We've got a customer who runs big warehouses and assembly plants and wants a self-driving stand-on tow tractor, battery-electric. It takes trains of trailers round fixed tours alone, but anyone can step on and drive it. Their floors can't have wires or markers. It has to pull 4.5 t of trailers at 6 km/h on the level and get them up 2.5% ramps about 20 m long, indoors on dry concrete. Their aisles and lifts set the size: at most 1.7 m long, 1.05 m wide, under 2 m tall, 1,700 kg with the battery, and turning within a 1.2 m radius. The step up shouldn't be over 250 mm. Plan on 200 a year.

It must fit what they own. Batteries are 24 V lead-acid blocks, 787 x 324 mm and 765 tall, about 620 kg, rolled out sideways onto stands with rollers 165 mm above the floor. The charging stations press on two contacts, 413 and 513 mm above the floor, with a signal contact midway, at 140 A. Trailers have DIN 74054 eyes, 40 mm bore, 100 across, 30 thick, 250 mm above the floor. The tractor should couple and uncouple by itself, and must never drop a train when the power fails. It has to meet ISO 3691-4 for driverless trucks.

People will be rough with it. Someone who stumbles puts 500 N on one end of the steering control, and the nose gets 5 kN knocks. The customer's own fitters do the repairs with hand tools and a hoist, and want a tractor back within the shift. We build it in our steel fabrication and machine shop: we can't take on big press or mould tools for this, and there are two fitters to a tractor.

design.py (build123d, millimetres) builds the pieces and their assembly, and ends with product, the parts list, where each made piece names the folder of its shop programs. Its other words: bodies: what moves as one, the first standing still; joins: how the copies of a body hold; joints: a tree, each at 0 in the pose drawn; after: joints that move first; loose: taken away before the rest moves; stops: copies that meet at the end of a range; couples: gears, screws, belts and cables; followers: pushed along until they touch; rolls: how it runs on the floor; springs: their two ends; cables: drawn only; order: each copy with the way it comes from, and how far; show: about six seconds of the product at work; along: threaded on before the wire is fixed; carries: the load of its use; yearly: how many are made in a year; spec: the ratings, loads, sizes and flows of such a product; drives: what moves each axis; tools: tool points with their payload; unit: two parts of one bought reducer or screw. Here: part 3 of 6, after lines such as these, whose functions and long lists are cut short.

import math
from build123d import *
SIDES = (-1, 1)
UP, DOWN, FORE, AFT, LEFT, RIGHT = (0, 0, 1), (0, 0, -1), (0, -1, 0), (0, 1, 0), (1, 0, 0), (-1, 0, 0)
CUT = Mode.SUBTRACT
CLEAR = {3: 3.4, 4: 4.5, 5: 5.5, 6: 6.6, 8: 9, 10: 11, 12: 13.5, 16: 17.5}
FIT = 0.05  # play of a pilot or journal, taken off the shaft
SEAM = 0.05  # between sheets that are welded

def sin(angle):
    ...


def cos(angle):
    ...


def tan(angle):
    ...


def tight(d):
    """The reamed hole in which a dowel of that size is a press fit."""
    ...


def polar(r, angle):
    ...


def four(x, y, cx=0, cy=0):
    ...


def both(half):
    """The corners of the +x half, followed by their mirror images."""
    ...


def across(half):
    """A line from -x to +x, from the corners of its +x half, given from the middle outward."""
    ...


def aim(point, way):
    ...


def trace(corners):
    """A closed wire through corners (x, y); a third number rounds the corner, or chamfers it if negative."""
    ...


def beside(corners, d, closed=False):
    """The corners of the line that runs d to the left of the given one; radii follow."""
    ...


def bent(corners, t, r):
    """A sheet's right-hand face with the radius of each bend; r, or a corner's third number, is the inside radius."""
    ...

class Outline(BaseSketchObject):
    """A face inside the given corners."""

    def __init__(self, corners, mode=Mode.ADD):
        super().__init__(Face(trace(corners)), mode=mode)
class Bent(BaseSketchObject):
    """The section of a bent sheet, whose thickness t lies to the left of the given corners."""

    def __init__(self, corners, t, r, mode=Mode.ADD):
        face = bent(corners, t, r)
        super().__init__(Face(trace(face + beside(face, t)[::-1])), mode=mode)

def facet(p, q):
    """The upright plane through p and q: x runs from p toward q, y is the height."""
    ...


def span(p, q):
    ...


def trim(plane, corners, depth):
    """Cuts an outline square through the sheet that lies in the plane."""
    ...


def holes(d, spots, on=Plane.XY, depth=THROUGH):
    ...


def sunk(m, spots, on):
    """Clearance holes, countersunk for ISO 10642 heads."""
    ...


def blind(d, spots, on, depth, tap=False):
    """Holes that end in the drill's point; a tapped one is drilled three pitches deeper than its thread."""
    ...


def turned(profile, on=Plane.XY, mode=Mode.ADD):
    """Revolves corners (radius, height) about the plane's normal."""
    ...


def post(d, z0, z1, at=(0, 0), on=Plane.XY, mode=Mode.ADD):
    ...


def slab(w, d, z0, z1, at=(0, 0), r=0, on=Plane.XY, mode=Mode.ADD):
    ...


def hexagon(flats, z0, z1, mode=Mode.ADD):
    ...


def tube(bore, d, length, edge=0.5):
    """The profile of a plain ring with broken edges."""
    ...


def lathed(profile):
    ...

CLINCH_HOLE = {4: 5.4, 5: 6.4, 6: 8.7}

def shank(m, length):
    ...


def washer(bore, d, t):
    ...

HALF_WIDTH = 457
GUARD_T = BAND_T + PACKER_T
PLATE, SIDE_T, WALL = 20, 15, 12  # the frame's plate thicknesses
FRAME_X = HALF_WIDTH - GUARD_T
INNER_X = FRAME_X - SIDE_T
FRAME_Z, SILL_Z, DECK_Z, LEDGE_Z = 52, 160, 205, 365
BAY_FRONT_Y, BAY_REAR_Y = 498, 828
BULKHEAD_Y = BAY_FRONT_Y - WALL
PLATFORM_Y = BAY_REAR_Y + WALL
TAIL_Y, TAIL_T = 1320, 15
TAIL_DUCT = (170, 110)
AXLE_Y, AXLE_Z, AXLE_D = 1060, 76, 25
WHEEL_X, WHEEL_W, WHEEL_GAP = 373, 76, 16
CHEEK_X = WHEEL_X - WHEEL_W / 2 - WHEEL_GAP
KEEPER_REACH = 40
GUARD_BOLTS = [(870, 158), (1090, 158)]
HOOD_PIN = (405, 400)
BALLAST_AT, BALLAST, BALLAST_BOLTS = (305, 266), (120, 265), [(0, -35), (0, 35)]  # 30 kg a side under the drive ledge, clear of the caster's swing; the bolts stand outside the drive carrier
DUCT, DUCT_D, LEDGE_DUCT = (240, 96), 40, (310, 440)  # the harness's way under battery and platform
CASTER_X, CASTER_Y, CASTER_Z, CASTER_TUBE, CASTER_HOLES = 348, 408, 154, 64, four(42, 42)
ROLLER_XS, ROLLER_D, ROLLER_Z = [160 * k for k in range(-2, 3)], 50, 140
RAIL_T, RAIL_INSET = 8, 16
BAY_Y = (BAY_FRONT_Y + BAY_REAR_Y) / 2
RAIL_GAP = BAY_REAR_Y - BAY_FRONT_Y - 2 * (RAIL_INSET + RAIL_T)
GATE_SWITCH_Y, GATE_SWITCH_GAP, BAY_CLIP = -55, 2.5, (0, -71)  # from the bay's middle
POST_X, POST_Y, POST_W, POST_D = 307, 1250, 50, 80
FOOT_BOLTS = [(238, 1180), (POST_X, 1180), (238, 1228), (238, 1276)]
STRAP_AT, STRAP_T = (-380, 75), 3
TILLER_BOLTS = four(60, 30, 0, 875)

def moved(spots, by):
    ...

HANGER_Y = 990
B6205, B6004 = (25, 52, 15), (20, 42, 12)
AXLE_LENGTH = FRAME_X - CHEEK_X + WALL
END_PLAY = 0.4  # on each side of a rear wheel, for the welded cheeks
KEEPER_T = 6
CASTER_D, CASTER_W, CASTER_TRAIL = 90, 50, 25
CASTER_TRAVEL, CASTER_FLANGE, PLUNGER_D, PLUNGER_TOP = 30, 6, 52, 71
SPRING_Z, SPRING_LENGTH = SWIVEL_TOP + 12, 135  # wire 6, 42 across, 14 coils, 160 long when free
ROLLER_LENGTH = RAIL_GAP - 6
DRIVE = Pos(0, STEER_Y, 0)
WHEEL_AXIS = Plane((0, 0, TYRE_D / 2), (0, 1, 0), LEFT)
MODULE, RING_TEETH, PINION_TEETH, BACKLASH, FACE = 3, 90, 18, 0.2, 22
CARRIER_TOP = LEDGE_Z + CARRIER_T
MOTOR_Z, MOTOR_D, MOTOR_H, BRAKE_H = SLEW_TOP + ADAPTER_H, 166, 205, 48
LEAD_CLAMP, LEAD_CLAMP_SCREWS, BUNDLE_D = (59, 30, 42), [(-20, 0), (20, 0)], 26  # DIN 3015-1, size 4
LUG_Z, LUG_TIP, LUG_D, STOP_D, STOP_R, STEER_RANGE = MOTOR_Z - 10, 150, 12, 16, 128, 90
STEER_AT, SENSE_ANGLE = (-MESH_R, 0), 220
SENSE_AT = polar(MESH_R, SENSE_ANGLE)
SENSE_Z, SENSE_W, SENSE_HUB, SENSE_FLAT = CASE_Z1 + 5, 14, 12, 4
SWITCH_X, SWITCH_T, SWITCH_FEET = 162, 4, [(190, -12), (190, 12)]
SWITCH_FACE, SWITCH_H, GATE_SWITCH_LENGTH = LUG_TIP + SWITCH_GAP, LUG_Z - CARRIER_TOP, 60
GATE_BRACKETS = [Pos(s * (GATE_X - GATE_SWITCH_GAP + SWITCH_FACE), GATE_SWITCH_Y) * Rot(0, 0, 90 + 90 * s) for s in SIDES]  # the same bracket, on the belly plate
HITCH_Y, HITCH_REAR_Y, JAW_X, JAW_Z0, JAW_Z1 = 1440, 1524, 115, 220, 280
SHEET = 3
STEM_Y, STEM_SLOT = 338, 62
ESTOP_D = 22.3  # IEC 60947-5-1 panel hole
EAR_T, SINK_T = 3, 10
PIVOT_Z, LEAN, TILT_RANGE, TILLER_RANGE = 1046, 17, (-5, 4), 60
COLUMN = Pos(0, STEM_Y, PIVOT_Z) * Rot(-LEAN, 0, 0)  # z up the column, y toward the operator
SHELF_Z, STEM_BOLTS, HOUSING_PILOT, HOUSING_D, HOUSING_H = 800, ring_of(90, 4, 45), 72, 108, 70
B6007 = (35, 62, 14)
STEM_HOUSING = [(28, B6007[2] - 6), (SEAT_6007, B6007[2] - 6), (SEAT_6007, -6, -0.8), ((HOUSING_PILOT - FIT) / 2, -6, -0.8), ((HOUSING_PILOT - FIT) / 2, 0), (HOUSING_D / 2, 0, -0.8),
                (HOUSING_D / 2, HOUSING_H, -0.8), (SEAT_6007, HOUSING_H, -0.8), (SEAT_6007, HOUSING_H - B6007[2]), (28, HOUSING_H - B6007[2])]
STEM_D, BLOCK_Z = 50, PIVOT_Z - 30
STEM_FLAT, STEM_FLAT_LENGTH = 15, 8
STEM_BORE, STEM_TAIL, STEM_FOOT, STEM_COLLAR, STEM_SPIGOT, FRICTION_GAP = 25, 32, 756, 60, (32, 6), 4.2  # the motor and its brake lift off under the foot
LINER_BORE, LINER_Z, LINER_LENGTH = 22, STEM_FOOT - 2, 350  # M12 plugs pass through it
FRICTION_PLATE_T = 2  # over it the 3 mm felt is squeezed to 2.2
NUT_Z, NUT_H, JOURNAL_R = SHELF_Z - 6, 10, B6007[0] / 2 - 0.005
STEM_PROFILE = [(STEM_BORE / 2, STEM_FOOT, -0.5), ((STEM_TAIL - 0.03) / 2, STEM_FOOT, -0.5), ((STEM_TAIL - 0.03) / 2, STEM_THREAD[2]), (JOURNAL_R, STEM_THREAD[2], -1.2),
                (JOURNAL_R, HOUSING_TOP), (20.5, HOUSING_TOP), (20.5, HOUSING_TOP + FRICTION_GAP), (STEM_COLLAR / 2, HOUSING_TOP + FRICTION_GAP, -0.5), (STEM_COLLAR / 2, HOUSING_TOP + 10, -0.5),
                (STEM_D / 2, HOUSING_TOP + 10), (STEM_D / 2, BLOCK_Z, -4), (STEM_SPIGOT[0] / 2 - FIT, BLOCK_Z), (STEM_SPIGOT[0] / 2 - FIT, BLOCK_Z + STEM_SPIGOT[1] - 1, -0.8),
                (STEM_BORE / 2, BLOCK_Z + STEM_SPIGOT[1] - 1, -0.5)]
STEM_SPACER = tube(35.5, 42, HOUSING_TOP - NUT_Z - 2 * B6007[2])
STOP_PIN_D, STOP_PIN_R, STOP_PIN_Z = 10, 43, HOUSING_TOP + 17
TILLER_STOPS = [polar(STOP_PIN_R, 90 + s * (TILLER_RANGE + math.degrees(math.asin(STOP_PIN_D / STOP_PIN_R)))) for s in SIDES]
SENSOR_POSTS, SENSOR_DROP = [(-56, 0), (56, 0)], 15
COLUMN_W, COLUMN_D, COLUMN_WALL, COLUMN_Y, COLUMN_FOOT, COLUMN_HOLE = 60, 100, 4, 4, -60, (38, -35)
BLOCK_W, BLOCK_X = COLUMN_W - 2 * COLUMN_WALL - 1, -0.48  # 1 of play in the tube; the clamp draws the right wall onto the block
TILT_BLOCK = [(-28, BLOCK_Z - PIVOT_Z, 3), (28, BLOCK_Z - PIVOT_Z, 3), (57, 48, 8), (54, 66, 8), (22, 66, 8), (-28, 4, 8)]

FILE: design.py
CLAMP_R, CLAMP_ANGLE = 66, 67  # from the pivot, in the column
CLAMP_AT = polar(CLAMP_R, CLAMP_ANGLE - LEAN)
TOOTH_PITCH, TOOTH_DEEP, TOOTH_MESH, CLAMP_WASHER = 2, 0.8, 0.6, tube(10.2, 22, 5, 0)  # column and clamp washer are serrated
CLAMP_SEAT = Plane((-COLUMN_W / 2, *polar(CLAMP_R, CLAMP_ANGLE)), (0, *polar(1, CLAMP_ANGLE)), RIGHT)  # in the column
COLUMN_TEETH, WASHER_TEETH, TOOTH_LENGTH = [TOOTH_PITCH * k for k in range(-8, 9)], [TOOTH_PITCH * (k + 0.5) for k in range(-6, 6)], 24
PIVOT_D, PIVOT_BOSS_H, PIVOT_SEAT = 16, 19, 10
PIVOT_BOSS = [(PIVOT_D / 2, 0, -0.5), (22, 0), (22, PIVOT_BOSS_H, -2), (12.5, PIVOT_BOSS_H, -0.5), (12.5, PIVOT_SEAT), (PIVOT_D / 2, PIVOT_SEAT, -0.5)]
LAMP_AT, LAMP_SCREWS = 150, [(0, -30), (0, 30)]
GUARD_Z0, GUARD_TOP, GUARD_X, LID_T, LID_TOP, LID_REAR = 195, 262, 343, 4, 258, 80
GUARD_PLAN = across([(0, -92, 1600), (268, -52), (308, -27), (333, 10), (GUARD_X, 48), (GUARD_X, 60)])
GRIP_Y, GRIP_Z, SHAFT_D, GRIP_RANGE, HORN_HOLE = 150, 197, 16, 30, 18
GRIPS = COLUMN * Pos(0, GRIP_Y, GRIP_Z)
FLOOR_SCREWS = both([(78, -32), (286, -7)])
FLOOR_POST = [(0, 0), (6, 0, -0.5), (6, LID_TOP - LID_T - GUARD_Z0 - SHEET, -0.5), (0, LID_TOP - LID_T - GUARD_Z0 - SHEET)]
POD_X, POD_WALL, POD_FRONT = 149, 3, LID_REAR - GRIP_Y
POD_ROWS = [(0, -66, 100, 60, 14, 56), (60, -66, 96, 59, 16, 55), (112, -60, 76, 53, 30, 50), (POD_X, -46, 48, 44, 42, 42)]  # x, front, rear, half height, front and rear radius
POD_SCREWS, POD_MOUNTS, HORN_BUTTON = both([(100, -40), (70, 62)]), [(-62, 10), (62, 10)], (0, 10)
DRAFT, POD_SEAT, HORN_SEAT = 2, 3, 62
TORQUE_PIN, TORQUE_HOLE, THROTTLE_LEAD, THROTTLE_HOLE, BUSH_HOLE = (-20, 20), 12, (0, 28), 16, 25
GRIP_D = 84
RIB_X, RIB_T, RIB_H, GRIP_NOSE = 120, 8, 28, 24  # the shaft's inner bearings, which also take the grips' thrust
THROTTLE_FLAT, GRIP_BORE = (22, 10, SHAFT_D / 2 - 1), SHAFT_D + 0.5  # place, length and height of the flat
GRIP_START, GRIP_END, GRIP_SCREW_X = RIB_X + RIB_T / 2 + 1.3, GUARD_X - SHEET - 2.5, POD_X + 10.5
GRIP = [(GRIP_BORE / 2, GRIP_START), (GRIP_NOSE / 2, GRIP_START, -0.5), (GRIP_NOSE / 2, POD_X + 2), (GRIP_D / 2, POD_X + 2, -2), (GRIP_D / 2, POD_X + 18, -1), (30, POD_X + 52), (15, POD_X + 76), (15, GRIP_END, -1.5),
        (GRIP_BORE / 2 + 0.5, GRIP_END), (GRIP_BORE / 2, GRIP_END - 0.87)]
CONSOLE = COLUMN * Pos(0, 235, 427) * Rot(-24.5, 0, 0)  # its face, y down the slope
CONSOLE_SIZE, CONSOLE_POST_H, CONSOLE_WALL, CONSOLE_POSTS = (136, 98, 26), 50, 2.5, four(108, 66)
CONSOLE_PLATE_T, SLEEVE_D = 5, 12  # plate, sleeves and arm clamp metal on metal, and the tub carries nothing
RIM_GAP = 0.2  # at the trimmed rim of a thermoformed shell
CONSOLE_DEEP = SHEET + CONSOLE_POST_H + CONSOLE_PLATE_T + CONSOLE_WALL
ARM_W, ARM_T, ARM_FEET, ARM_BOLTS, LID_LEAD, CONSOLE_LEAD = 100, 6, four(41, 13, 0, 30), four(32, 26, 0, -2), (0, 28), (0, -72)
DISPLAY_AT, DISPLAY, DISPLAY_SCREWS, CONSOLE_STOP, CONSOLE_KEY, CONSOLE_RESET = (16, 0), (150, 110), four(69, 49), (-92, -34), (-92, 26), (112, 0)


def make_tiller_bracket():
    with BuildPart() as bracket:
        with BuildSketch(Plane.YZ):
            Bent([(-62, SHELF_Z - WALL), (BULKHEAD_Y - STEM_Y, SHELF_Z - WALL), (BULKHEAD_Y - STEM_Y, 925)], WALL, 20)
        extrude(amount=90, both=True)
        holes(HOUSING_PILOT + 0.3, [(0, 0)])
        holes(CLEAR[8], STEM_BOLTS)
        holes(5, SENSOR_POSTS)
        holes(CLEAR[10], TILLER_BOLTS, Plane.XZ)
    return bracket.part


def make_stem_housing():
    with BuildPart() as housing:
        add(lathed(STEM_HOUSING))
        blind(8, STEM_BOLTS, Plane((0, 0, 0), LEFT, DOWN), 16, tap=True)
        blind(tight(STOP_PIN_D), TILLER_STOPS, Plane.XY.offset(HOUSING_H), 16)
    return housing.part


STOP_PIN = Plane((0, STEM_D / 2, STOP_PIN_Z), z_dir=AFT)


def make_tiller_stem():
    with BuildPart() as stem:
        add(lathed(STEM_PROFILE))
        post(tight(STOP_PIN_D), -STEM_D / 2, 0, on=STOP_PIN, mode=CUT)
        slab(STEM_TAIL, 2, STEM_FOOT, STEM_FOOT + STEM_FLAT_LENGTH, (0, -STEM_FLAT - 1), mode=CUT)  # for the sensor hub's set screw
    return stem.part


def make_stem_spacer():
    return lathed(STEM_SPACER)


def make_stem_nut():
    with BuildPart() as ring:
        turned([(B6007[0] / 2, 0), (21.5, 0), (26, 2.5), (26, NUT_H, -1), (B6007[0] / 2, NUT_H)])
        for k in range(4):
            slab(4, 5, 0, NUT_H, (26, 0), on=Plane.XY.rotated((0, 0, 90 * k)), mode=CUT)
    return ring.part


def make_stem_liner():
    return lathed(tube(LINER_BORE, STEM_BORE - 2 * FIT, LINER_LENGTH))


def make_friction_plate():
    with BuildPart() as plate:
        add(washer(45, HOUSING_D - 4, FRICTION_PLATE_T))
        holes(STOP_PIN_D + 0.3, TILLER_STOPS)
    return plate.part


def make_friction_ring():
    return washer(41.5, STEM_COLLAR - 1, 3)


def make_tiller_sensor():
    with BuildPart() as sensor:
        slab(128, 18, -4, 0, r=6)
        post(68, -10, 6)
        post(42, -10, 6, mode=CUT)
        holes(CLEAR[5], SENSOR_POSTS)
    return sensor.part


HUB_SCREW = aim((0, 0, -13.6), FORE)


def make_tiller_sensor_hub():
    with BuildPart() as hub:
        turned([(STEM_TAIL / 2, -17), (23, -17), (23, -10.1), (20.95, -10.1), (20.95, 6), (STEM_TAIL / 2, 6)])
        post(4, 0, 24, on=HUB_SCREW, mode=CUT)
    return hub.part


def make_tilt_block():
    with BuildPart() as block:
        with BuildSketch(Plane.YZ):
            Outline(TILT_BLOCK)
        extrude(amount=BLOCK_W / 2, both=True)
        holes(STEM_BORE, [(-BLOCK_X, 0)])
        post(STEM_SPIGOT[0], BLOCK_Z - PIVOT_Z, BLOCK_Z - PIVOT_Z + STEM_SPIGOT[1], (-BLOCK_X, 0), mode=CUT)
        holes(12, [(0, 0)], Plane.YZ)
        holes(10, [CLAMP_AT], Plane.YZ)
    return block.part


def clamp_slot():
    """The arc in which the clamp's stud runs; its ends are the tilt's stops."""
    return SlotArc(CenterArc((0, 0), CLAMP_R, CLAMP_ANGLE + TILT_RANGE[0] + 0.15, TILT_RANGE[1] - TILT_RANGE[0] - 0.3, mode=Mode.PRIVATE), 10.4)


def serrate(plane, rows):
    """V grooves of 90 degrees, as a pointed cutter leaves them."""
    half, r = TOOTH_LENGTH / 2, TOOTH_DEEP
    ends = [Edge.make_three_point_arc((s * half, -s * r), (s * (half + r), 0), (s * half, s * r)) for s in SIDES]
    groove = Face(Wire([*ends, *[Edge.make_line((s * half, s * r), (-s * half, s * r)) for s in SIDES]]))
    with Locations(plane), Locations(*[(0, y) for y in rows]):
        add(Solid.extrude_taper(groove, (0, 0, 0.02 - TOOTH_DEEP), 45), mode=CUT)


def make_tiller_column():
    top, front = LID_TOP - LID_T, Plane((0, COLUMN_Y - COLUMN_D / 2, 0), LEFT, FORE)
    slot = clamp_slot()
    with BuildPart() as column:
        with BuildSketch(Plane.XY.offset(COLUMN_FOOT)):
            with Locations((0, COLUMN_Y)):
                RectangleRounded(COLUMN_W, COLUMN_D, 2 * COLUMN_WALL)
                RectangleRounded(COLUMN_W - 2 * COLUMN_WALL, COLUMN_D - 2 * COLUMN_WALL, COLUMN_WALL, mode=CUT)
        extrude(amount=top - COLUMN_FOOT)
        holes(PIVOT_D + 1, [(0, 0)], Plane.YZ)
        holes(6, [COLUMN_HOLE], Plane.YZ)
        extrude(Plane.YZ * slot, COLUMN_W, RIGHT, mode=CUT)
        serrate(CLAMP_SEAT, COLUMN_TEETH)
        holes(4, moved(LAMP_SCREWS, (0, LAMP_AT)), front, 2 * COLUMN_WALL)
        holes(10, [(0, LAMP_AT)], front, 2 * COLUMN_WALL)
        holes(BUSH_HOLE, [(0, GRIP_Z + THROTTLE_LEAD[1])], front.offset(-COLUMN_D), 2 * COLUMN_WALL)
    return column.part


def make_clamp_washer():
    with BuildPart() as disc:
        add(lathed(CLAMP_WASHER))
        serrate(Plane((0, 0, 0), LEFT, DOWN), WASHER_TEETH)
    return disc.part


def make_pivot_boss():
    return lathed(PIVOT_BOSS)


PIVOT_SHOULDER, PIVOT_THREAD = 16, 12


def make_pivot_screw():
    with BuildPart() as screw:
        turned([*shank(12, PIVOT_SHOULDER + PIVOT_THREAD), (6, -PIVOT_SHOULDER), (7.97, -PIVOT_SHOULDER), (7.97, 0), (12, 0), (12, 11, -1), (0, 11)])
        hexagon(8, 5, 11, CUT)
    return screw.part


def make_clamp_lever():
    with BuildPart() as lever:
        turned([*shank(10, 25), (5, 0), (9, 0), (9, 18), (11.5, 20), (11.5, 40, 4), (0, 40)])
        turned([(0, 0), (8, 0), (6, 84), (0, 88)], Plane((0, 0, 29), z_dir=(cos(18), 0, sin(18))))
    return lever.part


def make_column_lamp():
    with BuildPart() as lamp:
        slab(28, 76, 0, 5, r=10)
        slab(28, 48, 5, 12, r=5)
        holes(CLEAR[4], LAMP_SCREWS)
    return lamp.part


def make_lamp_lens():
    with BuildPart() as lens:
        slab(20, 46, 12, 20, r=7)
        fillet(lens.edges().group_by(Axis.Z)[-1], 4)
    return lens.part


def make_guard_band():
    with BuildPart() as band:
        with BuildSketch(Plane.XY.offset(GUARD_Z0)):
            Bent(GUARD_PLAN, SHEET, 6)
        extrude(amount=GUARD_TOP - GUARD_Z0)
        start = GUARD_PLAN[0][1]
        with BuildSketch(*[Plane.YZ.offset(s * (GUARD_X - SHEET / 2)) for s in SIDES]):
            Outline([(start, GUARD_Z0), (110, GUARD_Z0, 30), (GRIP_Y - 8, GRIP_Z - 20, 20), (GRIP_Y + 24, GRIP_Z - 20, 20), (GRIP_Y + 24, GRIP_Z + 14, 18), (start + 10, GUARD_TOP, 20), (start, GUARD_TOP)])
        extrude(amount=SHEET / 2, both=True)
        holes(HORN_HOLE, [(GRIP_Y, GRIP_Z)], Plane.YZ)
    return band.part


def inside_guard(gap):
    return beside(bent(GUARD_PLAN, SHEET, 6), SHEET + gap)[1:-1]


def make_guard_lid():
    plan, wall = inside_guard(SEAM), Plane((0, LID_REAR, GRIP_Z), LEFT, FORE)
    with BuildPart() as lid:
        with BuildSketch(Plane.YZ):
            Bent([(LID_REAR, GUARD_Z0 + SHEET), (LID_REAR, LID_TOP), (-100, LID_TOP)], LID_T, 4)
        extrude(amount=GUARD_X, both=True)
        with BuildSketch():
            Outline([*plan, (plan[-1][0], GRIP_Y), (plan[0][0], GRIP_Y)])
        extrude(amount=GUARD_TOP, mode=Mode.INTERSECT)
        holes(CLINCH_HOLE[6], ARM_FEET)
        holes(BUSH_HOLE, [LID_LEAD])
        holes(TORQUE_HOLE, [TORQUE_PIN], wall, 2 * LID_T)
        holes(CLEAR[5], POD_MOUNTS, wall, 2 * LID_T)
        holes(THROTTLE_HOLE, [THROTTLE_LEAD], wall, 2 * LID_T)
        for s in SIDES:
            slab(RIB_T + 0.3, 3 * LID_T, GUARD_Z0, GRIP_Z + RIB_H + SEAM, (s * RIB_X, LID_REAR), mode=CUT)
    return lid.part

def make_grip_rib():
    """About the grips' axis. It reaches through the lid's rear wall and is welded under the lid, on a mandrel through all four bearings."""
    inside, top = POD_FRONT - LID_T - 1, LID_TOP - LID_T - GRIP_Z
    with BuildPart() as rib:
        with BuildSketch(Plane.YZ):
            Outline([(inside - 85, top), (inside - 85, top - 12), (inside - 15, 2), (-34, 2, 8), (-12, -18, 10), (18, -18, 16), (18, 18, 16), (-36, RIB_H), (inside, RIB_H), (inside, top, -5)])
        extrude(amount=RIB_T / 2, both=True)
        holes(HORN_HOLE, [(0, 0)], Plane.YZ)
    return rib.part


def make_guard_floor():
    plan, notch = inside_guard(0.8), COLUMN_W / 2 + 6
    with BuildPart() as floor:
        with BuildSketch():
            Outline([*plan, *both([(plan[-1][0], 102), (POD_X + 50, 102, 8), (POD_X + 30, LID_REAR, 8)])])
            with Locations((0, COLUMN_Y + COLUMN_D / 2 + 3)):
                RectangleRounded(2 * notch, 200, 6, align=(Align.CENTER, Align.MAX), mode=CUT)
        extrude(amount=SHEET)
        holes(CLEAR[5], FLOOR_SCREWS)
    return floor.part


def make_floor_post():
    with BuildPart() as upright:
        add(lathed(FLOOR_POST))
        blind(5, [(0, 0)], Plane((0, 0, 0), LEFT, DOWN), 11, tap=True)
    return upright.part


def pod_body(wall=0):
    """The upper half of the pod's outside, or with wall the room in it."""
    rows, low, end = [(-r[0], *r[1:]) for r in POD_ROWS[:0:-1]] + POD_ROWS, -wall / 3, POD_X - wall
    sections = []
    for x, front, rear, half, near, far in rows:
        lean = wall + half * tan(DRAFT)
        sections.append(Plane.YZ.offset(x) * trace([(front + wall, low), (rear - wall, low), (rear - lean, half - wall, far - wall), (front + lean, half - wall, near - wall)]))
    with BuildPart() as body:
        add(Solid.make_loft(sections))
        extrude(Plane.XZ * Face(trace(both([(end - 0.1 + 10 * tan(DRAFT), -10), (end - 0.1 - 70 * tan(DRAFT), 70)]))), 120, both=True, mode=Mode.INTERSECT)
    return body.part


def pillar(d, z0, z1, at, mode=Mode.ADD):
    """A moulded boss or core pin, d across at z0, that widens toward z1."""
    turned([(0, z0), (d / 2, z0), (d / 2 + abs(z1 - z0) * tan(DRAFT / 2), z1), (0, z1)], Plane(at), mode)


def drafted(w, y0, y1, z0, z1, x=0, mode=Mode.ADD):
    extrude(Plane.XY.offset(z0) * Face(trace([(x - w / 2, y0), (x + w / 2, y0), (x + w / 2, y1), (x - w / 2, y1)])), abs(z1 - z0), (0, 0, z1 - z0), taper=0.6, mode=mode)


def upper_pod_outside():
    with BuildPart() as outside:
        add(pod_body())
        for x, z in POD_MOUNTS:
            drafted(28, POD_FRONT, POD_FRONT + 8, 0, z + 13, x)
        pillar(34, HORN_SEAT, 56, HORN_BUTTON)
    return outside.part


def upper_pod_room():
    with BuildPart() as room:
        add(pod_body(POD_WALL))
        for spot in POD_SCREWS:
            turned([(2.5, 0), (4.8, 0), (4.8 + 62 * tan(DRAFT / 3), 62), (2.5 - 52 * tan(DRAFT / 3), 62), (2.5, 10)], Plane(spot), CUT)
        for x, z in POD_MOUNTS:
            drafted(22, POD_FRONT + POD_WALL, POD_FRONT + 12, -1, z + 10, x)
        pillar(36, HORN_SEAT - 5.5, 62, HORN_BUTTON, CUT)
        pillar(ESTOP_D, HORN_SEAT + 0.5, 50, HORN_BUTTON)
        drafted(68, POD_FRONT - 5, POD_FRONT + 18, -1, 42)  # round the throttle
        for s in SIDES:
            drafted(RIB_T + 3, POD_FRONT - 5, POD_FRONT + 32, -1, RIB_H + 2, s * RIB_X)
        post(GRIP_NOSE + 2, -POD_X - 1, POD_X + 1, on=Plane.YZ)
    return room.part


def make_upper_pod():
    with BuildPart() as pod:
        add(upper_pod_outside())
        add(upper_pod_room(), mode=CUT)
        holes(CLEAR[5], POD_MOUNTS, Plane((0, POD_FRONT, 0), LEFT, FORE), 2 * POD_WALL)
    return pod.part


def lower_pod_outside():
    with BuildPart() as outside:
        add(pod_body().mirror(Plane.XY))
        for spot in POD_SCREWS:
            pillar(9, -POD_SEAT, -64, spot, CUT)
    return outside.part


def lower_pod_room():
    with BuildPart() as room:
        add(pod_body(POD_WALL).mirror(Plane.XY))
        for spot in POD_SCREWS:
            pillar(14, 0, -62, spot, CUT)
            post(4.6, -POD_SEAT - 1, 1, spot)
        post(GRIP_NOSE + 2, -POD_X - 1, POD_X + 1, on=Plane.YZ)
    return room.part


def make_lower_pod():
    with BuildPart() as pod:
        add(lower_pod_outside())
        add(lower_pod_room(), mode=CUT)
    return pod.part


def make_horn_button():
    return lathed([(0, -26), (10, -26), (10, -16), (11, -16), (11, 0), (15, 0), (15, 4, -1), (11, 4), (11, 8, 2), (0, 8)])


def make_throttle_sensor():
    """It rides on the shaft. A pin in a rubber bush only keeps it from turning."""
    wall = Plane((0, POD_FRONT, 0), LEFT, FORE)
    with BuildPart() as sensor:
        post(54, -16, 16, on=Plane.YZ)
        slab(32, -POD_FRONT - 6, 6, 36, (0, POD_FRONT / 2 + 3))
        slab(24, 16, -14, -6, (TORQUE_PIN[0] + 4, TORQUE_PIN[1]), 4, wall)
        turned([(0, -6), (3.6, -6), (3.6, 10, -1), (0, 10)], Plane(wall.location * Pos(*TORQUE_PIN)))
        post(28, -16, 16, on=Plane.YZ, mode=CUT)
    return sensor.part


def make_throttle_hub():
    with BuildPart() as hub:
        post(27.9, -16, 28, on=Plane.YZ)
        holes(SHAFT_D + 0.05, [(0, 0)], Plane.YZ)
        post(4, -14, 0, (THROTTLE_FLAT[0], 0), mode=CUT)
    return hub.part


def make_grip_shaft():
    at, long, high = THROTTLE_FLAT
    with BuildPart() as shaft:
        Cylinder(SHAFT_D / 2, 2 * GUARD_X)
        slab(2, SHAFT_D, at - long / 2, at + long / 2, (high + 1, 0), mode=CUT)
        holes(5, [(0, s * GRIP_SCREW_X) for s in SIDES], Plane.YZ)
    return shaft.part


def make_shaft_bush(deep=SHEET):
    return lathed([(SHAFT_D / 2 + 0.06, -deep), (HORN_HOLE / 2, -deep, -0.3), (HORN_HOLE / 2, 0), (12, 0), (12, 1), (SHAFT_D / 2 + 0.06, 1)])


def make_twist_grip():
    with BuildPart() as grip:
        add(lathed(GRIP))
        with Locations(Plane.YZ.offset(GRIP_D / 2)), Locations((0, GRIP_SCREW_X)):
            CounterSinkHole(CLEAR[5] / 2, 1.12 * 5, GRIP_D / 2, 90)
    return grip.part


def make_console_arm():
    under = COLUMN.inverse() * CONSOLE * Pos(0, 0, -CONSOLE_DEEP - ARM_T)
    knee, end = ((under * Pos(0, y, 0)).position for y in (-55, 42))
    with BuildPart() as arm:
        with BuildSketch(Plane.YZ):
            Bent([(6, LID_TOP), (66, LID_TOP), (knee.Y, knee.Z), (end.Y, end.Z)], ARM_T, 6)
        extrude(amount=ARM_W / 2, both=True)
        holes(CLEAR[6], ARM_FEET, Plane.XY.offset(LID_TOP), 2 * ARM_T)
        holes(BUSH_HOLE, [LID_LEAD], Plane.XY.offset(LID_TOP), 2 * ARM_T)
        holes(5, ARM_BOLTS, Plane(under), 2 * ARM_T)
    return arm.part


def console_outline(inset):
    x, y, corner = CONSOLE_SIZE
    return beside(both([(x - corner, -y, 16), (x, corner - y, 16), (x, y - corner, 16), (x - corner, y, 16)]), inset, True)


def console_body(wall=0, past=0):
    """The tub's outside, or with wall the room in it; past carries it on beyond its rim."""
    draft, rim = tan(4), past - SHEET - RIM_GAP
    with BuildPart() as body:
        loft([Plane.XY.offset(z) * Face(trace(console_outline(wall - (z + SHEET) * draft))) for z in (wall - CONSOLE_DEEP, rim)])
        fillet(body.edges().group_by(Axis.Z)[0], 9 - wall)
    return body.part


def make_console_tub():
    with BuildPart() as tub:
        add(console_body())
        add(console_body(CONSOLE_WALL, 1), mode=CUT)
        holes(SLEEVE_D + 0.5, ARM_BOLTS)
        holes(22, [CONSOLE_LEAD])
    return tub.part


def make_console_plate():
    with BuildPart() as plate:
        with BuildSketch():
            Outline(console_outline(14))
            with Locations((CONSOLE_LEAD[0], -CONSOLE_SIZE[1])):
                RectangleRounded(32, 2 * (CONSOLE_SIZE[1] + CONSOLE_LEAD[1] + 24), 12, mode=CUT)
        extrude(amount=CONSOLE_PLATE_T)
        holes(CLEAR[5], ARM_BOLTS)
        sunk(5, CONSOLE_POSTS, Plane((0, 0, 0), LEFT, DOWN))
    return plate.part


def make_console_face():
    with BuildPart() as face:
        with BuildSketch():
            Outline(console_outline(-2))
            with Locations(DISPLAY_AT):
                RectangleRounded(DISPLAY[0] - 22, DISPLAY[1] - 24, 3, mode=CUT)
        extrude(amount=-SHEET)
        holes(CLEAR[5], CONSOLE_POSTS)
        holes(CLEAR[3], moved(DISPLAY_SCREWS, DISPLAY_AT))
        holes(ESTOP_D, [CONSOLE_STOP, CONSOLE_KEY, CONSOLE_RESET])
    return face.part


def make_display():
    with BuildPart() as display:
        slab(*DISPLAY, -22, 0, r=4)
        slab(DISPLAY[0] - 23, DISPLAY[1] - 25, 0, SHEET, r=3)
        holes(3, DISPLAY_SCREWS, depth=8)
    return display.part


def make_key_switch():
    with BuildPart() as switch:
        turned([(0, -34), (10, -34), (10, -14), (11, -14), (11, 0), (15, 0), (14, 7, -1), (0, 7)])
        slab(3, 18, 7, 18, r=1)
    return switch.part


# ---------------------------------------------------------------- mast and camera head

FOOT_TOP, POST_TOP, POST_WALL, CROWN_T, MAST_T = DECK_Z + WALL, 1615, 4, 10, 6
MAST_X, MAST_REAR_Y = POST_X + POST_W / 2, HITCH_REAR_Y
POST_REAR_Y = POST_Y + POST_D / 2
CANOPY_HALF = [(200, MAST_REAR_Y), (MAST_X, 1392), (MAST_X, POST_REAR_Y - 0.2)]
CANOPY_ZS = (1458, 1204, 913)  # its lower edge at the back, at the crease and at the posts
POST_INLET_Z, POST_OUTLET_Z = 600, 1448
PANEL_Y, PANEL_TOP, PAD, PAD_Z, PAD_BOLTS = 1308, 1190, (460, 180, 50), 1045, four(150, 45)
SOCKET_X, SOCKET_Z, SOCKET_SIZE, SOCKET_INSERT, SOCKET_EARS, SOCKET_SCREWS = 160, 480, (68, 44, 60), (36, 26), [(-43, 30), (43, 30)], [(-28, 0), (28, 0)]
SOCKET_FOOT = Plane.XZ.offset(SOCKET_SIZE[1] / 2 - EAR_T)
GUSSET_Y, GUSSET_SCREW, HARNESS_SLOPE = 1352, (247, 1484), 49  # the harness runs up the left gusset's edge
TRAY_Z, HEAD_T, HEAD_Y, SKIRT_X, SKIRT_Z, HEAD_FRONT_Y = 1640, 4, 1361, 218, 1584, 1212
HEAD = Pos(0, HEAD_Y, TRAY_Z + HEAD_T)  # the tray's top
HEAD_BOLTS = both([(POST_X, 1262), (140, 1466)])
HEAD_SPACER = tube(CLEAR[10], 28, TRAY_Z - POST_TOP - CROWN_T)
COWL_H, COWL_WALL, COWL_FOOT, COWL_TOP = 128, 3, [(186, -143), (306, -23)], [(180, -105), (272, -13)]
FACET_LEAN = math.degrees(math.atan2((COWL_FOOT[0][0] - COWL_FOOT[0][1] - COWL_TOP[0][0] + COWL_TOP[0][1]) * cos(45), COWL_H))
FLANK_LEAN = math.degrees(math.atan2(COWL_FOOT[1][0] - COWL_TOP[1][0], COWL_H))
FACET_MID = [(a + b) / 2 for a, b in zip(*COWL_FOOT)]
FACETS = [Pos(a * FACET_MID[0], -b * FACET_MID[1], 0) * Rot(0, 0, a * (90 + 45 * b)) for a in SIDES for b in SIDES]  # x along each, y inward
FACET = Rot(90 - FACET_LEAN, 0, 0)  # in a facet: y up it, z out of it
FLANKS = [Pos(s * COWL_FOOT[1][0], 0, 0) * Rot(0, 0, 90 * s) * Rot(90 - FLANK_LEAN, 0, 0) * Pos(0, 64, 0) for s in SIDES]
LENSES, LENS_HOLE, CAMERA_H, CAMERA_SCREWS, CAMERA_DEEP = [(-32, 38), (32, 104)], 24, 34, [(-10, -10), (10, 10)], 38
STEREO_FEET = [(-30, 24), (30, 24)]
FACET_PLATE, FACET_T, FACET_SCREWS = both([(77, 5, 3), (57, 123, 3)]), 1.5, both([(63, 20), (50, 112)])
BRIDGE_H, BRIDGE_Y, BRIDGE_FEET, SKY_LENSES, COWL_POSTS = 90, 64, four(70, 78), [(-52, 0), (52, 0)], four(86, 38)
COMPUTER, COMPUTER_SCREWS, HEAD_LEADS = (180, 110, 52), four(75, 40), both([(138, -30)])
RADIO_Y, RADIO_SCREWS, RADIO_H = -106, [(-60, 0), (60, 0)], 76
ANTENNAS, LIGHT_SCREWS = both([(196, 0)]), [(0, -42), (0, 42)]
SIGN_X, SIGN_TOP, DEPTH_Z, DEPTH_SCREWS, DEPTH_Y = 136, 1753, 1742, [(-22.5, 0), (22.5, 0)], 1230
SIDE_CAMERA_Y, SIDE_KNEE_Z, SIDE_LEAN = 1274, 1600, 40
REAR_KNEE_Z, REAR_TILT, REAR_BOLTS, REAR_SCREWS = 1415, 30, [(-18, 1490), (18, 1490)], four(20, 20)


def make_mast_foot():
    with BuildPart() as foot:
        with BuildSketch():
            Outline([(214, 1156, 8), (MAST_X + 12, 1156, 8), (MAST_X + 12, POST_REAR_Y + 8, 8), (214, POST_REAR_Y + 8, 8)])
            with Locations((POST_X, POST_Y)):
                Circle(17, mode=CUT)
        extrude(amount=WALL / 2, both=True)
        holes(CLEAR[12], FOOT_BOLTS)
    return foot.part


def make_mast_post():
    with BuildPart() as upright:
        with BuildSketch():
            RectangleRounded(POST_W, POST_D, 2 * POST_WALL)
            RectangleRounded(POST_W - 2 * POST_WALL, POST_D - 2 * POST_WALL, POST_WALL, mode=CUT)
        extrude(amount=POST_TOP - FOOT_TOP)
        holes(BUSH_HOLE, [(0, z - FOOT_TOP) for z in (POST_INLET_Z, POST_OUTLET_Z)], Plane.XZ.offset(-POST_D / 2), 2 * POST_WALL)
    return upright.part


def make_back_panel():
    with BuildPart() as panel:
        with BuildSketch(Plane.XY.offset(FOOT_TOP + 4)):
            Bent(across([(POST_X - 62, PANEL_Y), (POST_X - POST_W / 2 + 8, POST_REAR_Y)]), MAST_T, 8)
        extrude(amount=PANEL_TOP - FOOT_TOP - 4)
        holes(CLEAR[8], moved(PAD_BOLTS, (0, PAD_Z)), Plane.XZ)
        holes(6, moved(SOCKET_EARS, (SOCKET_X, SOCKET_Z)), Plane.XZ)
    return panel.part


def make_mast_socket():
    """It is fast to the mast, which is wired on the bench and comes off with its head once the plug is drawn."""
    with BuildPart() as socket:
        slab(*SOCKET_SIZE[:2], 0, SOCKET_SIZE[2], r=4)
        slab(2 * SOCKET_EARS[1][0] + 18, 28, 0, EAR_T, (0, SOCKET_EARS[1][1]), 5, SOCKET_FOOT)
        slab(*SOCKET_INSERT, 0, 12, r=3, mode=CUT)
        holes(CLEAR[6], SOCKET_EARS, Plane.XZ)
        holes(4, SOCKET_SCREWS, depth=10)
    return socket.part


def make_mast_plug():
    """It ends the frame's harness, outside the frame, and is pinned after the cables are drawn in."""
    with BuildPart() as plug:
        slab(SOCKET_INSERT[0] - 0.2, SOCKET_INSERT[1] - 0.2, 0, 11, r=3)
        slab(SOCKET_SIZE[0], SOCKET_SIZE[1] - 4, -EAR_T, 0, r=4)
        slab(44, SOCKET_SIZE[1] - 4, -SOCKET_SIZE[2], -EAR_T, r=8)
        holes(CLEAR[4], SOCKET_SCREWS)
    return plug.part


def make_mast_canopy():
    back, crease, low = CANOPY_ZS
    corner, fold, start = CANOPY_HALF
    slant, land, deep = span(corner, fold), 8, 9
    with BuildPart() as canopy:
        with BuildSketch(Plane.XY.offset(low)):
            Bent(across(CANOPY_HALF)[::-1], MAST_T, 8)
        extrude(amount=POST_TOP - low)
        trim(Plane.XZ.offset(-MAST_REAR_Y), [(-corner[0], 0), (corner[0], 0), (corner[0], back), (-corner[0], back)], deep)
        for s in SIDES:
            trim(facet((s * corner[0], corner[1]), (s * fold[0], fold[1])), [(0, 0), (slant, 0), (slant, crease), (slant - land, crease), (44, back, 20), (0, back)], deep)
            trim(Plane.YZ.offset(s * MAST_X), [(fold[1], 0), (fold[1], crease), (fold[1] - land, crease), (start[1] + 5, low), (start[1] + 5, 0)], deep)
        holes(6, REAR_BOLTS, Plane.XZ)
    return canopy.part


def make_mast_crown():
    front = POST_Y - POST_D / 2
    with BuildPart() as crown:
        with BuildSketch():
            Outline(both([(112, 1494, 20), (112, GUSSET_Y - 10, 10), (POST_X - 62, GUSSET_Y - 10, 10), (POST_X - 62, 1290, 10), (POST_X - POST_W / 2, 1250, 10), (POST_X - POST_W / 2, front, 8),
                          (MAST_X, front, 8), (*CANOPY_HALF[1], 14), (*CANOPY_HALF[0], 14)]))
        extrude(amount=CROWN_T)
        holes(10, HEAD_BOLTS)
    return crown.part


def make_mast_gusset():
    with BuildPart() as gusset:
        with BuildSketch(Plane.XZ):
            Outline([(MAST_X - MAST_T, POST_TOP), (125, POST_TOP), (125, POST_TOP - 12), (250, CANOPY_ZS[0], 10), (MAST_X - MAST_T, CANOPY_ZS[0])])
        extrude(amount=MAST_T / 2, both=True)
        holes(5, [GUSSET_SCREW], Plane.XZ)
    return gusset.part


SIDE_SEAT = Pos(0, 0, SIDE_KNEE_Z) * Rot(SIDE_LEAN, 0, 0) * Plane((0, -SHEET, 27), LEFT, FORE).location  # on a post's outer face, which looks to -y here


def make_side_camera_bracket():
    tip = polar(44, 90 + SIDE_LEAN)
    with BuildPart() as bracket:
        with BuildSketch(Plane.YZ):
            Bent([(0, SIDE_KNEE_Z - 55), (0, SIDE_KNEE_Z), (tip[0], SIDE_KNEE_Z + tip[1])], SHEET, SHEET)
        extrude(amount=32, both=True)
        holes(CLEAR[3], DEPTH_SCREWS, Plane(SIDE_SEAT), 2 * SHEET)
        holes(10, [(0, 0)], Plane(SIDE_SEAT), 2 * SHEET)
    return bracket.part


def make_pad_plate():
    with BuildPart() as plate:
        with BuildSketch():
            RectangleRounded(PAD[0] - 50, PAD[1] - 50, 25)
        extrude(amount=WALL)
        holes(8, PAD_BOLTS)
    return plate.part


def pad_body():
    with BuildPart() as body:
        with BuildSketch():
            RectangleRounded(*PAD[:2], 52)
        extrude(amount=PAD[2], taper=3)
        fillet(body.edges().group_by(Axis.Z)[-1], 26)
    return body.part


def make_backrest_pad():
    with BuildPart() as pad:
        add(pad_body())
        slab(PAD[0] - 50, PAD[1] - 50, 0, WALL, r=25, mode=CUT)
    return pad.part


def make_head_spacer():
    return lathed(HEAD_SPACER)


def on_head(spots):
    return moved(spots, (0, -HEAD_Y))


STEREO_SCREWS = [tuple((place * Pos(*spot)).position)[:2] for place in FACETS for spot in STEREO_FEET]


def make_head_tray():
    with BuildPart() as tray:
        with BuildSketch():
            Outline([(*spot, 4) for spot in on_head(both([(SKIRT_X, HEAD_FRONT_Y), (MAST_X + 2, 1240), (MAST_X + 2, CANOPY_HALF[1][1]), (CANOPY_HALF[0][0] + 2, MAST_REAR_Y)]))])
        extrude(amount=-HEAD_T)
        holes(CLEAR[10], on_head(HEAD_BOLTS))
        holes(CLEAR[4], STEREO_SCREWS + COMPUTER_SCREWS + moved(RADIO_SCREWS, (0, RADIO_Y)))
        holes(4, BRIDGE_FEET)
        holes(DUCT_D, HEAD_LEADS)
    return tray.part


def make_head_skirt():
    with BuildPart() as skirt:
        with BuildSketch():
            Bent(across([(SKIRT_X, HEAD_FRONT_Y), (SKIRT_X, GUSSET_Y - 22)]), SHEET, SHEET)
        extrude(amount=TRAY_Z - SKIRT_Z)
    return skirt.part


DEPTH_SEAT = Plane((0, DEPTH_Y, DEPTH_Z), LEFT, FORE)


def make_head_sign():
    front, shelf_z, wing_z, tab = HEAD_FRONT_Y - SHEET, DEPTH_Z - 19, 1680, 44
    with BuildPart() as sign:
        with BuildSketch(Plane.XY.offset(wing_z)):
            Bent(across([(SIGN_X, front), (SIGN_X, front + 36)]), SHEET, SHEET)
        extrude(amount=SIGN_TOP - wing_z)
        slab(2 * (SIGN_X - 2 * SHEET), SHEET, SKIRT_Z, wing_z, (0, front + SHEET / 2))
        for s in SIDES:
            trim(Plane.YZ.offset(s * SIGN_X), [(front + 17, wing_z), (front + 40, wing_z), (front + 40, SIGN_TOP), (front + 36, SIGN_TOP)], SHEET)
        slab(2 * tab + 8, 4 * SHEET, shelf_z - 6, SIGN_TOP, (0, front), mode=CUT)
        with BuildSketch(Plane.YZ):
            Bent([(DEPTH_Y + SHEET, DEPTH_Z + 9), (DEPTH_Y + SHEET, shelf_z), (front + SHEET, shelf_z), (front + SHEET, shelf_z - 6)][::-1], SHEET, SHEET)
        extrude(amount=tab, both=True)
        holes(CLEAR[3], DEPTH_SCREWS, DEPTH_SEAT, 2 * SHEET)
        holes(10, [(0, 0)], DEPTH_SEAT, 2 * SHEET)
    return sign.part


def make_depth_camera():
    with BuildPart() as camera:
        slab(90, 25, 0, 25, r=11)
        for x, d in ((-30, 9), (-12, 7), (6, 9), (30, 10)):
            post(d, 23.5, 25, (x, 0), mode=CUT)
        holes(3, DEPTH_SCREWS, depth=6)
    return camera.part


def cowl_body(wall=0, past=0):
    """The housing's outside, or with wall the room in it; past carries it on below its rim."""
    def plan(z):
        half = [[a + (b - a) * z / COWL_H for a, b in zip(low, high)] + [10] for low, high in zip(COWL_FOOT, COWL_TOP)]
        return Plane.XY.offset(z) * Face(trace(beside(both(half + [(x, -y, r) for x, y, r in half[::-1]]), wall / cos(FLANK_LEAN), True)))

    with BuildPart() as body:
        loft([plan(RIM_GAP - past), plan(COWL_H - wall)])
        fillet(body.edges().group_by(Axis.Z)[-1], 7 - wall)
    return body.part


def make_camera_housing():
    with BuildPart() as housing:
        add(cowl_body())
        add(cowl_body(COWL_WALL, 1), mode=CUT)
        for place in FACETS:
            holes(LENS_HOLE, LENSES, Plane(place * FACET), 2 * COWL_WALL)
            holes(2.2, FACET_SCREWS, Plane(place * FACET), 2 * COWL_WALL)
        for place in FLANKS:
            holes(CLEAR[3], LIGHT_SCREWS, Plane(place), 2 * COWL_WALL)
            holes(8, [(0, 0)], Plane(place), 2 * COWL_WALL)
        holes(10, [(0, DEPTH_Z - TRAY_Z - HEAD_T)], Plane.XZ.offset(-COWL_TOP[0][1]), 30)
        holes(LENS_HOLE, SKY_LENSES)
        holes(16.5, ANTENNAS)
        holes(CLEAR[4], COWL_POSTS)
    return housing.part


def make_facet_plate():
    with BuildPart() as plate:
        with BuildSketch():
            Outline(FACET_PLATE)
        extrude(amount=FACET_T)
        holes(LENS_HOLE, LENSES)
        holes(CLEAR[3], FACET_SCREWS)
    return plate.part


STEREO_SEAT = FACET * Pos(0, 0, -CAMERA_DEEP)


def make_stereo_bracket():
    heel, high, seat = (CAMERA_DEEP + HEAD_T) / cos(FACET_LEAN), 112, Plane(STEREO_SEAT)
    with BuildPart() as bracket:
        with BuildSketch(Plane.YZ):
            Bent([(14, 0), (heel, 0), (heel + high * sin(FACET_LEAN), high * cos(FACET_LEAN))], HEAD_T, 5)
        extrude(amount=49, both=True)
        trim(seat, [(-49, 58), (14, 125), (-49, 125)], 2 * HEAD_T)
        holes(4, STEREO_FEET, depth=HEAD_T)
        holes(CLEAR[3], [s for lens in LENSES for s in moved(CAMERA_SCREWS, lens)], seat, 2 * HEAD_T)
        holes(10, LENSES, seat, 2 * HEAD_T)
    return bracket.part


def make_camera_bridge():
    with BuildPart() as bridge:
        with BuildSketch(Plane.YZ):
            Bent(across([(BRIDGE_Y - HEAD_T, BRIDGE_H - HEAD_T), (BRIDGE_Y - HEAD_T, 0), (BRIDGE_Y + 24, 0)]), HEAD_T, 5)
        extrude(amount=100, both=True)
        holes(CLEAR[4], BRIDGE_FEET)
        holes(4, COWL_POSTS)
        holes(CLEAR[3], [s for lens in SKY_LENSES for s in moved(CAMERA_SCREWS, lens)])
        holes(10, SKY_LENSES)
    return bridge.part


def make_stereo_camera():
    with BuildPart() as camera:
        slab(30, 30, 0, 18, r=3)
        turned([(0, 18), (7, 18), (7, 26), (9, 26), (9, CAMERA_H), (6, CAMERA_H), (0, CAMERA_H - 2)])
        holes(3, CAMERA_SCREWS, depth=7)
    return camera.part


def make_vision_computer():
    with BuildPart() as computer:
        slab(*COMPUTER[:2], 0, COMPUTER[2] - 10, r=4)
        for k in range(-5, 6):
            slab(COMPUTER[0] - 10, 3, COMPUTER[2] - 10, COMPUTER[2], (0, 9.5 * k))
        holes(4, COMPUTER_SCREWS, depth=9)
    return computer.part


def make_radio():
    with BuildPart() as radio:
        slab(150, 40, -RADIO_H, 0, r=4)
        holes(4, RADIO_SCREWS, depth=9)
    return radio.part


def make_antenna():
    return lathed([(0, -13), (8, -13, -0.8), (8, 0), (22, 0), (20, 25, 7), (0, 25)])


def make_light_bar():
    with BuildPart() as bar:
        slab(18, 112, 0, 9, r=3)
        fillet(bar.edges().group_by(Axis.Z)[-1], 2)
        holes(3, LIGHT_SCREWS, depth=7)
    return bar.part


REAR_SEAT = Pos(0, MAST_REAR_Y - MAST_T, REAR_KNEE_Z) * Rot(180 - REAR_TILT, 0, 0) * Pos(0, 52, 0)  # the scanner hangs under it


def make_rear_bracket():
    back, tip = MAST_REAR_Y - MAST_T, polar(86, 180 - REAR_TILT)
    with BuildPart() as bracket:
        with BuildSketch(Plane.YZ):
            Bent([(back + tip[0], REAR_KNEE_Z + tip[1]), (back, REAR_KNEE_Z), (back, REAR_BOLTS[0][1] + 14)], SHEET, 4)
        extrude(amount=32, both=True)
        holes(CLEAR[6], REAR_BOLTS, Plane.XZ.offset(-back), 2 * SHEET)
        holes(CLEAR[3], REAR_SCREWS, Plane(REAR_SEAT), 2 * SHEET)
    return bracket.part


def make_rear_scanner():
    with BuildPart() as scanner:
        slab(60, 60, 0, 46, r=8)
        turned([(0, 46), (27, 46), (23, 82, 5), (0, 82)])
        holes(3, REAR_SCREWS, depth=7)
    return scanner.part


# ---------------------------------------------------------------- where each copy stands, and how it gets there

PLACES, BODIES, JOINS, STANDARD = {}, {"frame": []}, [], {}
HOME, FLIP = Location(), Rot(180, 0, 0)
SCREW_NORMS = {"Cap screw": "ISO4762 M", "Button screw": "ISO7380 M", "Countersunk screw": "ISO10642 M", "Hex bolt": "ISO4017 M", "Set screw": "ISO4026 M"}


def neat(vector):
    return tuple(round(v, 4) + 0.0 for v in vector)


def spot_of(place, x=0, y=0, z=0):
    return neat((place * Pos(x, y, z)).position)


def way_of(place, way=UP):
    return neat((place * Pos(*way)).position - place.position)


def on(place, spots, z=0):
    return [place * Pos(x, y, z) for x, y in spots]


def turned_over(place):
    """A flat piece of the +x side, and the same piece turned over for the -x side."""
    return [place * Rot(0, 180, 0), place]


def copies(name, places, body="frame"):
    """Notes where further copies of a piece stand, and gives their names."""
    known, places = PLACES.setdefault(name, []), places if isinstance(places, list) else [places]
    names = [f"{name}-{len(known) + k}" for k in range(1, len(places) + 1)]
    known += places
    BODIES.setdefault(body, []).extend(names)
    return names


def step(names, way, travel):
    """way is the side that the copies come from, or a list of straight moves outward."""
    return [{"put": names, **({"path": [neat(move) for move in way]} if isinstance(way[0], tuple) else {"from": neat(way), "travel": travel})}]


def put(name, places, way=None, travel=60, body="frame"):
    """Without a way, each copy comes in along its own axis."""
    places = places if isinstance(places, list) else [places]
    ways = {}
    for copy, place in zip(copies(name, places, body), places):
        ways.setdefault(way or way_of(place), []).append(copy)
    return [s for side, names in ways.items() for s in step(names, side, travel)]


def unit(parts, way, travel=60):
    """The parts (name, places, body) of one bought unit."""
    return step([copy for part in parts for copy in copies(*part)], way, travel)


def group(name, steps, way, travel=60):
    return [{"group": name, "steps": steps}, *step([f"@{name}"], way, travel)]


def screws(kind, m, length, places, body="frame", way=None):
    """Screws in tapped metal are set with medium threadlocker; those of electric terminals have a conical spring washer instead."""
    name = f"{kind} M{m}x{length}"
    STANDARD[name] = f"{SCREW_NORMS[kind]}{m}x{length}"
    return put(name, places, way, length + 5, body)


def join(kind, first, second, pairs=None):
    """Joins copies of two pieces: in their order, all to a single one, or by the given pairs of numbers."""
    a, b = len(PLACES[first]), len(PLACES[second])
    JOINS.extend([f"{first}-{i}", f"{second}-{j}", kind] for i, j in pairs or [(k % a + 1, k % b + 1) for k in range(max(a, b))])


def frame_steps():
    return [
        *put("Belly plate", Pos(0, BAY_Y, FRAME_Z)),
        *put("Roller rail", [Pos(0, BAY_Y + s * (RAIL_GAP + RAIL_T) / 2, 0) for s in SIDES]),
        *put("Front bulkhead", Pos(0, BAY_FRONT_Y, 0), FORE),
        *put("Rear bulkhead", Pos(0, PLATFORM_Y, 0), AFT),
        *put("Side plate", Pos(-FRAME_X, 0, 0), RIGHT),
        *put("Side plate", Pos(INNER_X, 0, 0), LEFT),
        *put("Caster shelf", [Pos(s * CASTER_X, CASTER_Y, CASTER_Z + WALL / 2) * Rot(0, 90 - 90 * s, 0) for s in SIDES], UP, 300),
        *put("Nose skirt", HOME, FORE),
        *put("Drive ledge", turned_over(Pos(0, 0, LEDGE_Z - PLATE / 2)), UP),
        *put("Wheel cheek", [Pos(s * (CHEEK_X - WALL / 2), 0, 0) for s in SIDES], AFT, 400),
        *put("Tail plate", HOME, AFT),
        *put("Platform deck", Pos(0, 0, DECK_Z - PLATE)),
        *put("Harness hanger", Pos(DUCT[0], HANGER_Y, DUCT[1]), DOWN),
        *put("Static strap", Pos(STRAP_AT[0], PLATFORM_Y, 0), AFT),
        *screws("Button screw", 6, 12, aim((STRAP_AT[0], PLATFORM_Y + STRAP_T, STRAP_AT[1]), AFT)),
        *put("Hood pin", [Pos(s * HOOD_PIN[0], HOOD_PIN[1], LEDGE_Z - PLATE) for s in SIDES]),
        *put("Duct bush", [aim((DUCT[0], BULKHEAD_Y, DUCT[1]), FORE), aim((DUCT[0], PLATFORM_Y, DUCT[1]), AFT), Pos(*LEDGE_DUCT, LEDGE_Z), aim((TAIL_DUCT[0], TAIL_Y, TAIL_DUCT[1]), AFT),
                           aim((DUCT[0], HANGER_Y, DUCT[1]), AFT)], travel=20),
    ]


def ballast_steps():
    blocks = [Pos(s * BALLAST_AT[0], BALLAST_AT[1], LEDGE_Z - PLATE) for s in SIDES]
    return [
        *put("Ballast block", blocks, DOWN, 300),
        *screws("Hex bolt", 12, 40, [seat for block in blocks for seat in on(block, BALLAST_BOLTS, PLATE)]),
    ]


def rear_wheel_steps(s, side):
    wheel, inward, outward = f"{side} wheel", (-s, 0, 0), (s, 0, 0)
    hub = aim((s * (WHEEL_X - WHEEL_W / 2), AXLE_Y, AXLE_Z), outward)
    keeper = Plane((s * (CHEEK_X - WALL), AXLE_Y, AXLE_Z), (0, -s, 0), inward).location
    rings = lambda z, way: unit([("Wheel bearing inner ring", hub * Pos(0, 0, z)), ("Wheel bearing outer ring", hub * Pos(0, 0, z), wheel)], way, 30)
    return [
        *group(wheel, [
            *unit([("Rear hub", hub, wheel), ("Rear tread", hub, wheel)], outward),
            *rings(0, inward),
            *put("Bearing spacer", hub * Pos(0, 0, B6205[2]), travel=80),
            *rings(WHEEL_W - B6205[2], outward)], DOWN, 150),
        *put("Distance ring", [hub * Pos(0, 0, z) for z in (END_PLAY - WHEEL_GAP, WHEEL_W)], DOWN),
        *put("Rear axle", aim((s * (CHEEK_X - WALL), AXLE_Y, AXLE_Z), outward), travel=AXLE_LENGTH + 10),
        *put("Axle keeper", keeper, travel=20),
        *screws("Hex bolt", 10, 20, keeper * Pos(0, 0, KEEPER_T)),
        *screws("Hex bolt", 8, 20, keeper * Pos(0, KEEPER_REACH, KEEPER_T), way=((-50 * s, 0, 0), (0, 0, -150))),
        *put("Rear guard", Pos(s * (FRAME_X + GUARD_T / 2), 0, 0), outward),
        *put("Dome screw", [aim((s * HALF_WIDTH, *spot), outward) for spot in GUARD_BOLTS], travel=40),
    ]


def caster_steps(s, side):
    caster = Pos(s * CASTER_X, CASTER_Y, CASTER_Z)
    return [
        *unit([("Caster plate", caster), ("Caster spring", caster * Pos(0, 0, SPRING_Z)), ("Caster plunger", caster, f"{side} plunger"), ("Caster fork", caster, f"{side} caster"),
               ("Caster wheel", caster * aim((0, CASTER_TRAIL, CASTER_D / 2 - CASTER_Z), LEFT), f"{side} caster wheel")], DOWN, 230),
        *screws("Cap screw", 10, 20, on(caster * FLIP, CASTER_HOLES, CASTER_FLANGE)),
    ]


BAY_FLOOR = Pos(0, BAY_Y, FRAME_Z + PLATE)
GATE_SWITCHES = [BAY_FLOOR * place * aim((SWITCH_FACE, 0, SWITCH_H), RIGHT) for place in GATE_BRACKETS]
FLOOR_CLIP = BAY_FLOOR * Pos(*BAY_CLIP) * Rot(0, 0, 90)


def gate_switch_steps():
    brackets = [BAY_FLOOR * place for place in GATE_BRACKETS]
    return [
        *put("Switch bracket", brackets),
        *screws("Cap screw", 5, 12, [seat for place in brackets for seat in on(place, SWITCH_FEET, SWITCH_T)]),
        *[s for place in GATE_SWITCHES for s in put("Gate switch", place, way_of(place, DOWN), 30)],
        *put("Switch nut", [place * aim((SWITCH_X + SWITCH_T, 0, SWITCH_H), LEFT) for place in brackets]),
        *put("Cable clip", FLOOR_CLIP),
        *screws("Cap screw", 5, 10, FLOOR_CLIP * Pos(0, 0, 2)),
    ]

def roller_steps(x):
    ends = [aim((x, BAY_Y + s * (ROLLER_LENGTH / 2 - B6004[2]), ROLLER_Z), (0, s, 0)) for s in SIDES]
    return group(f"roller at {x}", [
        *put("Roller axle", aim((x, BAY_Y, ROLLER_Z), AFT)),
        *put("Battery roller", aim((x, BAY_Y - ROLLER_LENGTH / 2, ROLLER_Z), AFT), travel=300),
        *put("Roller bearing", ends, travel=40)], UP, 830)


AXLE, MOTOR, STEER_MOTOR, SENSE = DRIVE * WHEEL_AXIS.location, DRIVE * Pos(0, 0, MOTOR_Z), DRIVE * Pos(*STEER_AT, CARRIER_TOP), DRIVE * Pos(*SENSE_AT, CARRIER_TOP)
HALF_TOOTH = Rot(0, 0, 180 / PINION_TEETH)
SENSE_WHEEL = DRIVE * Pos(*SENSE_AT, SENSE_Z) * Rot(0, 0, SENSE_ANGLE) * HALF_TOOTH
CENTRE_SWITCH = DRIVE * aim((SWITCH_FACE, 0, LUG_Z), RIGHT)


def lead_clamp(seat, body="frame"):
    top = seat * Pos(0, 0, LEAD_CLAMP[2])
    return [*[s for place in (seat, top * FLIP) for s in put("Clamp half", place, way_of(seat), body=body)], *screws("Cap screw", 6, 50, on(top, LEAD_CLAMP_SCREWS), body)]
